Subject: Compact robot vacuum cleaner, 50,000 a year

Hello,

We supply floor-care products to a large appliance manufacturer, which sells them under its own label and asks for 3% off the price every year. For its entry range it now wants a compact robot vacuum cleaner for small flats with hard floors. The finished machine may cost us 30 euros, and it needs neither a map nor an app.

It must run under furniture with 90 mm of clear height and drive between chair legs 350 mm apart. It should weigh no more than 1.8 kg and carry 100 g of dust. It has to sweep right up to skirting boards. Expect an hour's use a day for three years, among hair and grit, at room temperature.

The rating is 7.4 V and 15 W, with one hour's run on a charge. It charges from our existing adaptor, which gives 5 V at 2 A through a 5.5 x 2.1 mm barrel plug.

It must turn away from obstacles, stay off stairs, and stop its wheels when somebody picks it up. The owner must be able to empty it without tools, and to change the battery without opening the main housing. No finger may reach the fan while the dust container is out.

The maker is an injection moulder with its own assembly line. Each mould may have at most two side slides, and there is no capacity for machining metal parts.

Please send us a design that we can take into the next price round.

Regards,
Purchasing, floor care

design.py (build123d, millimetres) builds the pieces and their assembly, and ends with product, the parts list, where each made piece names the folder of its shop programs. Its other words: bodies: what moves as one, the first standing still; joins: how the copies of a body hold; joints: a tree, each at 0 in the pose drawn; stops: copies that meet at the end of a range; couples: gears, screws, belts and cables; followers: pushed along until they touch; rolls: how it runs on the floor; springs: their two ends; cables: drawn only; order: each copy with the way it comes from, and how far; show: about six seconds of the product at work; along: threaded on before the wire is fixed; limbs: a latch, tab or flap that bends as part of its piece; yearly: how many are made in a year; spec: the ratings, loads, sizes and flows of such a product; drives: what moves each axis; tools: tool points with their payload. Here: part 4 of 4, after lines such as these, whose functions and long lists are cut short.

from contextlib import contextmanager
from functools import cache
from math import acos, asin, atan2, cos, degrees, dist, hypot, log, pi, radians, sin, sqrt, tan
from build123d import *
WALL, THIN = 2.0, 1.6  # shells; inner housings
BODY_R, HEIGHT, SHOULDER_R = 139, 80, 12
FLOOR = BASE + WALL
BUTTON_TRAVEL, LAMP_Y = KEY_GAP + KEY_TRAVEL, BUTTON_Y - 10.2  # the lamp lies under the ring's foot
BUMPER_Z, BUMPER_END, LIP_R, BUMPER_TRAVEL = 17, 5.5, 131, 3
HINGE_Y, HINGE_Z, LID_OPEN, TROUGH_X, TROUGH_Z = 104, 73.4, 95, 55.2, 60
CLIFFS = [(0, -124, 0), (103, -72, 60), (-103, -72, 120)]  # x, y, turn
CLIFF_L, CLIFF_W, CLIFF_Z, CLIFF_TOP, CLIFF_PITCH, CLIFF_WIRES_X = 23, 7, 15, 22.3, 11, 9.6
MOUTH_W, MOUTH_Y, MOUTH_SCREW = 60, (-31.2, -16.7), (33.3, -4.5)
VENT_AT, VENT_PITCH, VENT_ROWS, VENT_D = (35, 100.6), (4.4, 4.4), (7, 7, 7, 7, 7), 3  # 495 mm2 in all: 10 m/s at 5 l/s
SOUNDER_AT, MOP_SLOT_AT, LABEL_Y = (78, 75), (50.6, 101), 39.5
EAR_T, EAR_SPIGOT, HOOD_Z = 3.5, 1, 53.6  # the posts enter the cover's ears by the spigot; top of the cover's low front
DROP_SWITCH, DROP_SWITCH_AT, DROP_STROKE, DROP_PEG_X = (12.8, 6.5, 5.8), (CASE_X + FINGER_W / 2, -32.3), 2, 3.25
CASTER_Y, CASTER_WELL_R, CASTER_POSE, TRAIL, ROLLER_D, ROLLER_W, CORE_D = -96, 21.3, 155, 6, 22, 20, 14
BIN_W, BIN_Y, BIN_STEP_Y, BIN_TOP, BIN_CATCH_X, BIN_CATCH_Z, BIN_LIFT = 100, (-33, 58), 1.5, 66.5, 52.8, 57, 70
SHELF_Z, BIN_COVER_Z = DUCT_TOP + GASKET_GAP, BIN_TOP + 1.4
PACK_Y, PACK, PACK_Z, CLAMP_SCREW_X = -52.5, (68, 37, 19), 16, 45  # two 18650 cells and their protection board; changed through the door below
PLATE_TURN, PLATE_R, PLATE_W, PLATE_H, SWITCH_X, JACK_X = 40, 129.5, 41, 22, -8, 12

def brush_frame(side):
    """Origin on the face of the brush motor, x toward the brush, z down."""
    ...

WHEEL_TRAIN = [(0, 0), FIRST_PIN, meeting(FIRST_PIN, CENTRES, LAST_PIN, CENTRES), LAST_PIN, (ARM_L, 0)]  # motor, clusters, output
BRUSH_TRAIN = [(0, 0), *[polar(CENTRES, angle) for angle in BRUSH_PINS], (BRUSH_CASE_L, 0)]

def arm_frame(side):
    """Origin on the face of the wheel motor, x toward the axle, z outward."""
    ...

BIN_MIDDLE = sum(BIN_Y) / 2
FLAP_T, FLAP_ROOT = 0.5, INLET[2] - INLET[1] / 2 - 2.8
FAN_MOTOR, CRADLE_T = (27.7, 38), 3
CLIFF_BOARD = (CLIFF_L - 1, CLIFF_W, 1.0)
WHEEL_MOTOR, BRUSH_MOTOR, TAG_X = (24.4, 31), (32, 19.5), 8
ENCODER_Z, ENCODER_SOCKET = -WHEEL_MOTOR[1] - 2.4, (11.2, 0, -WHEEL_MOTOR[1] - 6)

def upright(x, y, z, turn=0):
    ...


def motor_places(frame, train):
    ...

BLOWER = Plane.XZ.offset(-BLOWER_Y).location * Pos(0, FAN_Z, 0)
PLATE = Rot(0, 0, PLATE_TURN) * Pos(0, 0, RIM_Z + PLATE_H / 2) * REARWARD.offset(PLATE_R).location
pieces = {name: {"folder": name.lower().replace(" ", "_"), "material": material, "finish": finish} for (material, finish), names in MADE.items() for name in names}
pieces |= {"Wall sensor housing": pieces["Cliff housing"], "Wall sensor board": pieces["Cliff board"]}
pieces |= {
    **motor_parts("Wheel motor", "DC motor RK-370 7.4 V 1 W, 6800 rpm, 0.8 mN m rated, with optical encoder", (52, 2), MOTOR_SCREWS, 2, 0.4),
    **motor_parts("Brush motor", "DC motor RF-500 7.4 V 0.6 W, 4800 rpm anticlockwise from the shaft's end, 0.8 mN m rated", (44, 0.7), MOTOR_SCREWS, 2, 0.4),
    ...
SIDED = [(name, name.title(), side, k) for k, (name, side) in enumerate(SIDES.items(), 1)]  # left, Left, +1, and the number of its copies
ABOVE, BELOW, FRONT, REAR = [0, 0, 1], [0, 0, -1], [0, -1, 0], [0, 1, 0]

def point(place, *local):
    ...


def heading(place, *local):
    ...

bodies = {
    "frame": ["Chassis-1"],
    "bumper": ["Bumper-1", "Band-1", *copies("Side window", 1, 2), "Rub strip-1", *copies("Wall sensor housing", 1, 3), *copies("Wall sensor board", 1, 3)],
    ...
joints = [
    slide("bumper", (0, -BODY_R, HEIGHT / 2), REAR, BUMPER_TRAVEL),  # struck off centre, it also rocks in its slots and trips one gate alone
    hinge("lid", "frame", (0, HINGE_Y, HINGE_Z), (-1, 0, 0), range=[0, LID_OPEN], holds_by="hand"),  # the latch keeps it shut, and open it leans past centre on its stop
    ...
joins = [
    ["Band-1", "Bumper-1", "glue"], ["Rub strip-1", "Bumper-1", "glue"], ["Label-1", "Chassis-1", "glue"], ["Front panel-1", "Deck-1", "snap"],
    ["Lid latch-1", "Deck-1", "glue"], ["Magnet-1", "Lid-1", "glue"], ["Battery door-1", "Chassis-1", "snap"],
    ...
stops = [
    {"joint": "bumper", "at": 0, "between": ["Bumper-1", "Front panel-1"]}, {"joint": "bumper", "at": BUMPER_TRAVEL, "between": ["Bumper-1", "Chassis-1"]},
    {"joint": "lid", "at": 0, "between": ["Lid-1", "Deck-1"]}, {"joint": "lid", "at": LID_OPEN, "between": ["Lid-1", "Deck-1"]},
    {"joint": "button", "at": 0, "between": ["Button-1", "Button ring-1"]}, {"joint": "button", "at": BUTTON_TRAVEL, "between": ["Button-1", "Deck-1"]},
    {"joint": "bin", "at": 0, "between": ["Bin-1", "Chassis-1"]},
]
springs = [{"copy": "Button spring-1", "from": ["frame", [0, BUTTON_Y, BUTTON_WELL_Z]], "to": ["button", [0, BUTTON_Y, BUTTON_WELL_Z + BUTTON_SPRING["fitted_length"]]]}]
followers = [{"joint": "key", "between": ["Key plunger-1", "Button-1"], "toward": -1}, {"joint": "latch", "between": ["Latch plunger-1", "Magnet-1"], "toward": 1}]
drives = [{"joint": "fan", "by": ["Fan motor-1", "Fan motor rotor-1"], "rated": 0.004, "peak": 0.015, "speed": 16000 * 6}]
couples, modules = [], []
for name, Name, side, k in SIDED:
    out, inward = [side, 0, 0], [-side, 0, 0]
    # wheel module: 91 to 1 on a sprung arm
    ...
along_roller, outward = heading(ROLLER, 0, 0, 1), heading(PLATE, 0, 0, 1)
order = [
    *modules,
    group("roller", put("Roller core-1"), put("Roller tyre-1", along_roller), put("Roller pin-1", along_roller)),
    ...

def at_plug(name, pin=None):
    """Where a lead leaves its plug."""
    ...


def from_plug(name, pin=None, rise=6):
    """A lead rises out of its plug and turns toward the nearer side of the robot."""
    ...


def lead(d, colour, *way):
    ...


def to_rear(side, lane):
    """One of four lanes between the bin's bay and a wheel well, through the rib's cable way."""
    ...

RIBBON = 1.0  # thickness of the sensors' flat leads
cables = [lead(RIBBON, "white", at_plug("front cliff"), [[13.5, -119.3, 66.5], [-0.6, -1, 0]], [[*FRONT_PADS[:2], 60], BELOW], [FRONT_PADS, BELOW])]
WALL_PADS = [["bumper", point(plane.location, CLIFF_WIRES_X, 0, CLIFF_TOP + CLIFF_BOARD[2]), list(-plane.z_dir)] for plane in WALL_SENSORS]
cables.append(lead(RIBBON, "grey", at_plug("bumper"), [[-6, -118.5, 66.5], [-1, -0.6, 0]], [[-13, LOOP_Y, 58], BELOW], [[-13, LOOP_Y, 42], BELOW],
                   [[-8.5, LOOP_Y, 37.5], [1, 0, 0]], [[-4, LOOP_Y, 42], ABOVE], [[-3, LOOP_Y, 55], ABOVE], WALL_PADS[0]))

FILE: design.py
for (name, _, side, k), wheel_place, brush_place_ in zip(SIDED, motor_places(arm_frame, WHEEL_TRAIN), motor_places(brush_frame, BRUSH_TRAIN)):
    pads = point(upright(*CLIFFS[k][:2], CLIFF_TOP, CLIFFS[k][2]), CLIFF_WIRES_X, 0, CLIFF_BOARD[2])
    for n, (d, colour, pin) in enumerate(((RIBBON, "yellow", 3.5), (1.1, "red", 6), (1.1, "black", 7))):  # the encoder's four cores, and the motor's two
        socket = point(wheel_place, ENCODER_SOCKET[0], side * (2.5 - 2.5 * n), ENCODER_SOCKET[2])
        cables.append(lead(d, colour, *from_plug(f"{name} wheel", pin, 9.5), [[side * 63, -46 + 2.5 * n, 59], [0.3 * side, 0.25, -1]],
                           [f"{name} arm", socket, heading(wheel_place, -1, 0, 0)]))
    cables.append(lead(RIBBON, "blue", *from_plug(f"{name} wheel", 0.5), [[side * 78, -48, 62], [side, 0.8, -0.2]],
                       [[side * (DROP_SWITCH_AT[0] - DROP_SWITCH[0] / 2), DROP_SWITCH_AT[1], HOOD_Z + DROP_SWITCH[2] / 2], [side, 0, 0]]))
    cables.append(lead(RIBBON, "white", *from_plug(f"{name} cliff"), [[side * 76, -72, 54], [side, 0.5, -0.7]], [[side * 96, -65, 44], [side, 0.1, -0.1]],
                       [[*pads[:2], 32], BELOW], [pads, BELOW]))
    cables.append(lead(RIBBON, "grey", at_plug("bumper", 4 + 3 * side), [[side * 13, -113, 69.5], [side, 0.3, 0]], [[side * 36, -112, 66], [side, 0, -0.1]],
                       [[side * 72, -104, 66], [side, 0.7, 0]], [[side * 85, -76, 62], [0.3 * side, 1, -0.1]], [[side * 94, -67.5, 60.5], [side, 0, 0]], WALL_PADS[k]))
    for pin, colour in enumerate(("red", "black")):
        tag = point(brush_place_, TAG_X * (1 - 2 * pin), 0, -BRUSH_MOTOR[1] - 2.5)
        cables.append(lead(1.1, colour, *from_plug(f"{name} brush", pin, 5), [[tag[0] - side * 5, tag[1] + 1.5 - 3 * pin, 65.5], [side, pin - 0.5, 0]], [tag, BELOW]))
for pin, colour in enumerate(("black", "white", "red")):  # long enough for the pack to hang out of the door while it is unplugged
    start = at_plug("battery", pin)
    cables.append(lead(1.6, colour, start, [[0, -88 - 0.6 * pin, 47.5 - 2 * pin], [1, 0, -0.1]], [[19, -76, 44 - 2 * pin], [1, 1, 0]],
                       [[34, -67 + 2 * pin, 43], [1, 0.1, 0]], [[41.5, -66.5 + 2 * pin, 35.5], BELOW], [[PACK[0] / 2, -66.5 + 2 * pin, 28], [-1, 0, 0]]))
for pin, colour in enumerate(("red", "black")):
    tag = point(BLOWER, TAG_X * (1 - 2 * pin), 1.2, -FAN_MOTOR[1] - 1.5)
    cables += [
        lead(1.6, colour, at_plug("fan", 1 - pin), [[66 + 2 * pin, -55 - pin, 56], [0.5, 1, 0]], *to_rear(1, 2 + pin), [[50, 108 + 2 * pin, 46], [-1, 0.8, 0.3]],
             [[tag[0] + 9, tag[1] + 2 * pin, 52 + 2 * pin], [-1, 0, 0]], [tag, BELOW]),
        lead(1.0, colour, *from_plug("sounder", pin, 6 + 2 * (1 - pin)), [[54, -41 - pin, 63], [1, 0.05, -0.1]], *to_rear(1, pin),
             [[SOUNDER_AT[0] - 4 + 4 * pin, 69, 26], [0.4, 1, -0.4]], [[SOUNDER_AT[0] - 2 + 4 * pin, SOUNDER_AT[1], FLOOR + 4.5], BELOW]),
        lead(1.6, "red", at_plug("switch", 2 * pin), [[-66 - 2 * pin, -55 - pin, 55], [-0.5, 1, 0]], *to_rear(-1, pin),
             [point(PLATE, SWITCH_X - 3.5 + 7 * pin, 0, WALL - 17.1), outward]),
        lead(1.4, colour, *from_plug("charger", pin, 6), [[-68 - 2 * (1 - pin), -60, 60], [-0.4, 1, -0.2]], *to_rear(-1, 3 - pin),
             [point(PLATE, JACK_X + 1.8 - 3.6 * pin, 0, WALL - 13), outward]),
    ]

SWEEP, RUN, BACK = {"left brush": 1080, "right brush": 1080, "fan": 3600}, 300, 200
product = {
    "name": "Compact robot vacuum cleaner",
    "yearly": 50000,
    "pieces": pieces, "bodies": bodies, "joins": joins, "joints": joints, "stops": stops, "couples": couples, "followers": followers, "springs": springs, "drives": drives,
    "limbs": [{"name": "flap", "of": "Flap-1", "box": [[-BIN_W / 2, FLAP_ROOT + 2.6, -1], [BIN_W / 2, 0, 1]],
               "at": [0, FLAP_ROOT + 2.6, SHELF_Z + THIN + FLAP_T / 2], "axis": [1, 0, 0], "range": [0, 60]}],
    "rolls": {"along": FRONT, "wheels": [["left wheel", "Tyre-1"], ["right wheel", "Tyre-2"]]},
    "tools": [{"on": "Bin-1", "at": [0, BIN_MIDDLE, FLOOR + THIN], "payload_kg": 0.1}],  # the dust
    "cables": cables,
    "order": order,
    "show": [
        {"move": {"button": BUTTON_TRAVEL}, "seconds": 0.3},
        {"move": {"button": 0, "caster": -CASTER_POSE, "flap": 45}, "seconds": 0.4},
        {"move": {"roll": RUN, "roller": degrees(2 * RUN / ROLLER_D), **SWEEP}, "seconds": 1.8, "steady": True},
        {"move": {"bumper": BUMPER_TRAVEL}, "seconds": 0.2},
        {"move": {"bumper": 0, "roll": BACK, "roller": degrees(2 * BACK / ROLLER_D), **{joint: 1.5 * turn for joint, turn in SWEEP.items()}}, "seconds": 0.9},
        {"move": {"lid": LID_OPEN, "flap": 0}, "seconds": 1},
        {"move": {"bin": BIN_LIFT}, "seconds": 0.8},
        {"move": {"bin": 0}, "seconds": 0.6},
        {"move": {"lid": 0}, "seconds": 0.6},
    ],
    "spec": {
        "size": [None, None, HEIGHT],
        "grams": 1500,
        "volts": 7.4, "watts": 15, "run_hours": 1,
        "flows": [{"of": "air", "in": [0, sum(MOUTH_Y) / 2, FLOOR + 1], "out": [VENT_AT[0], VENT_AT[1], FLOOR + 3], "open": {"flap": 45}}],
    },
}
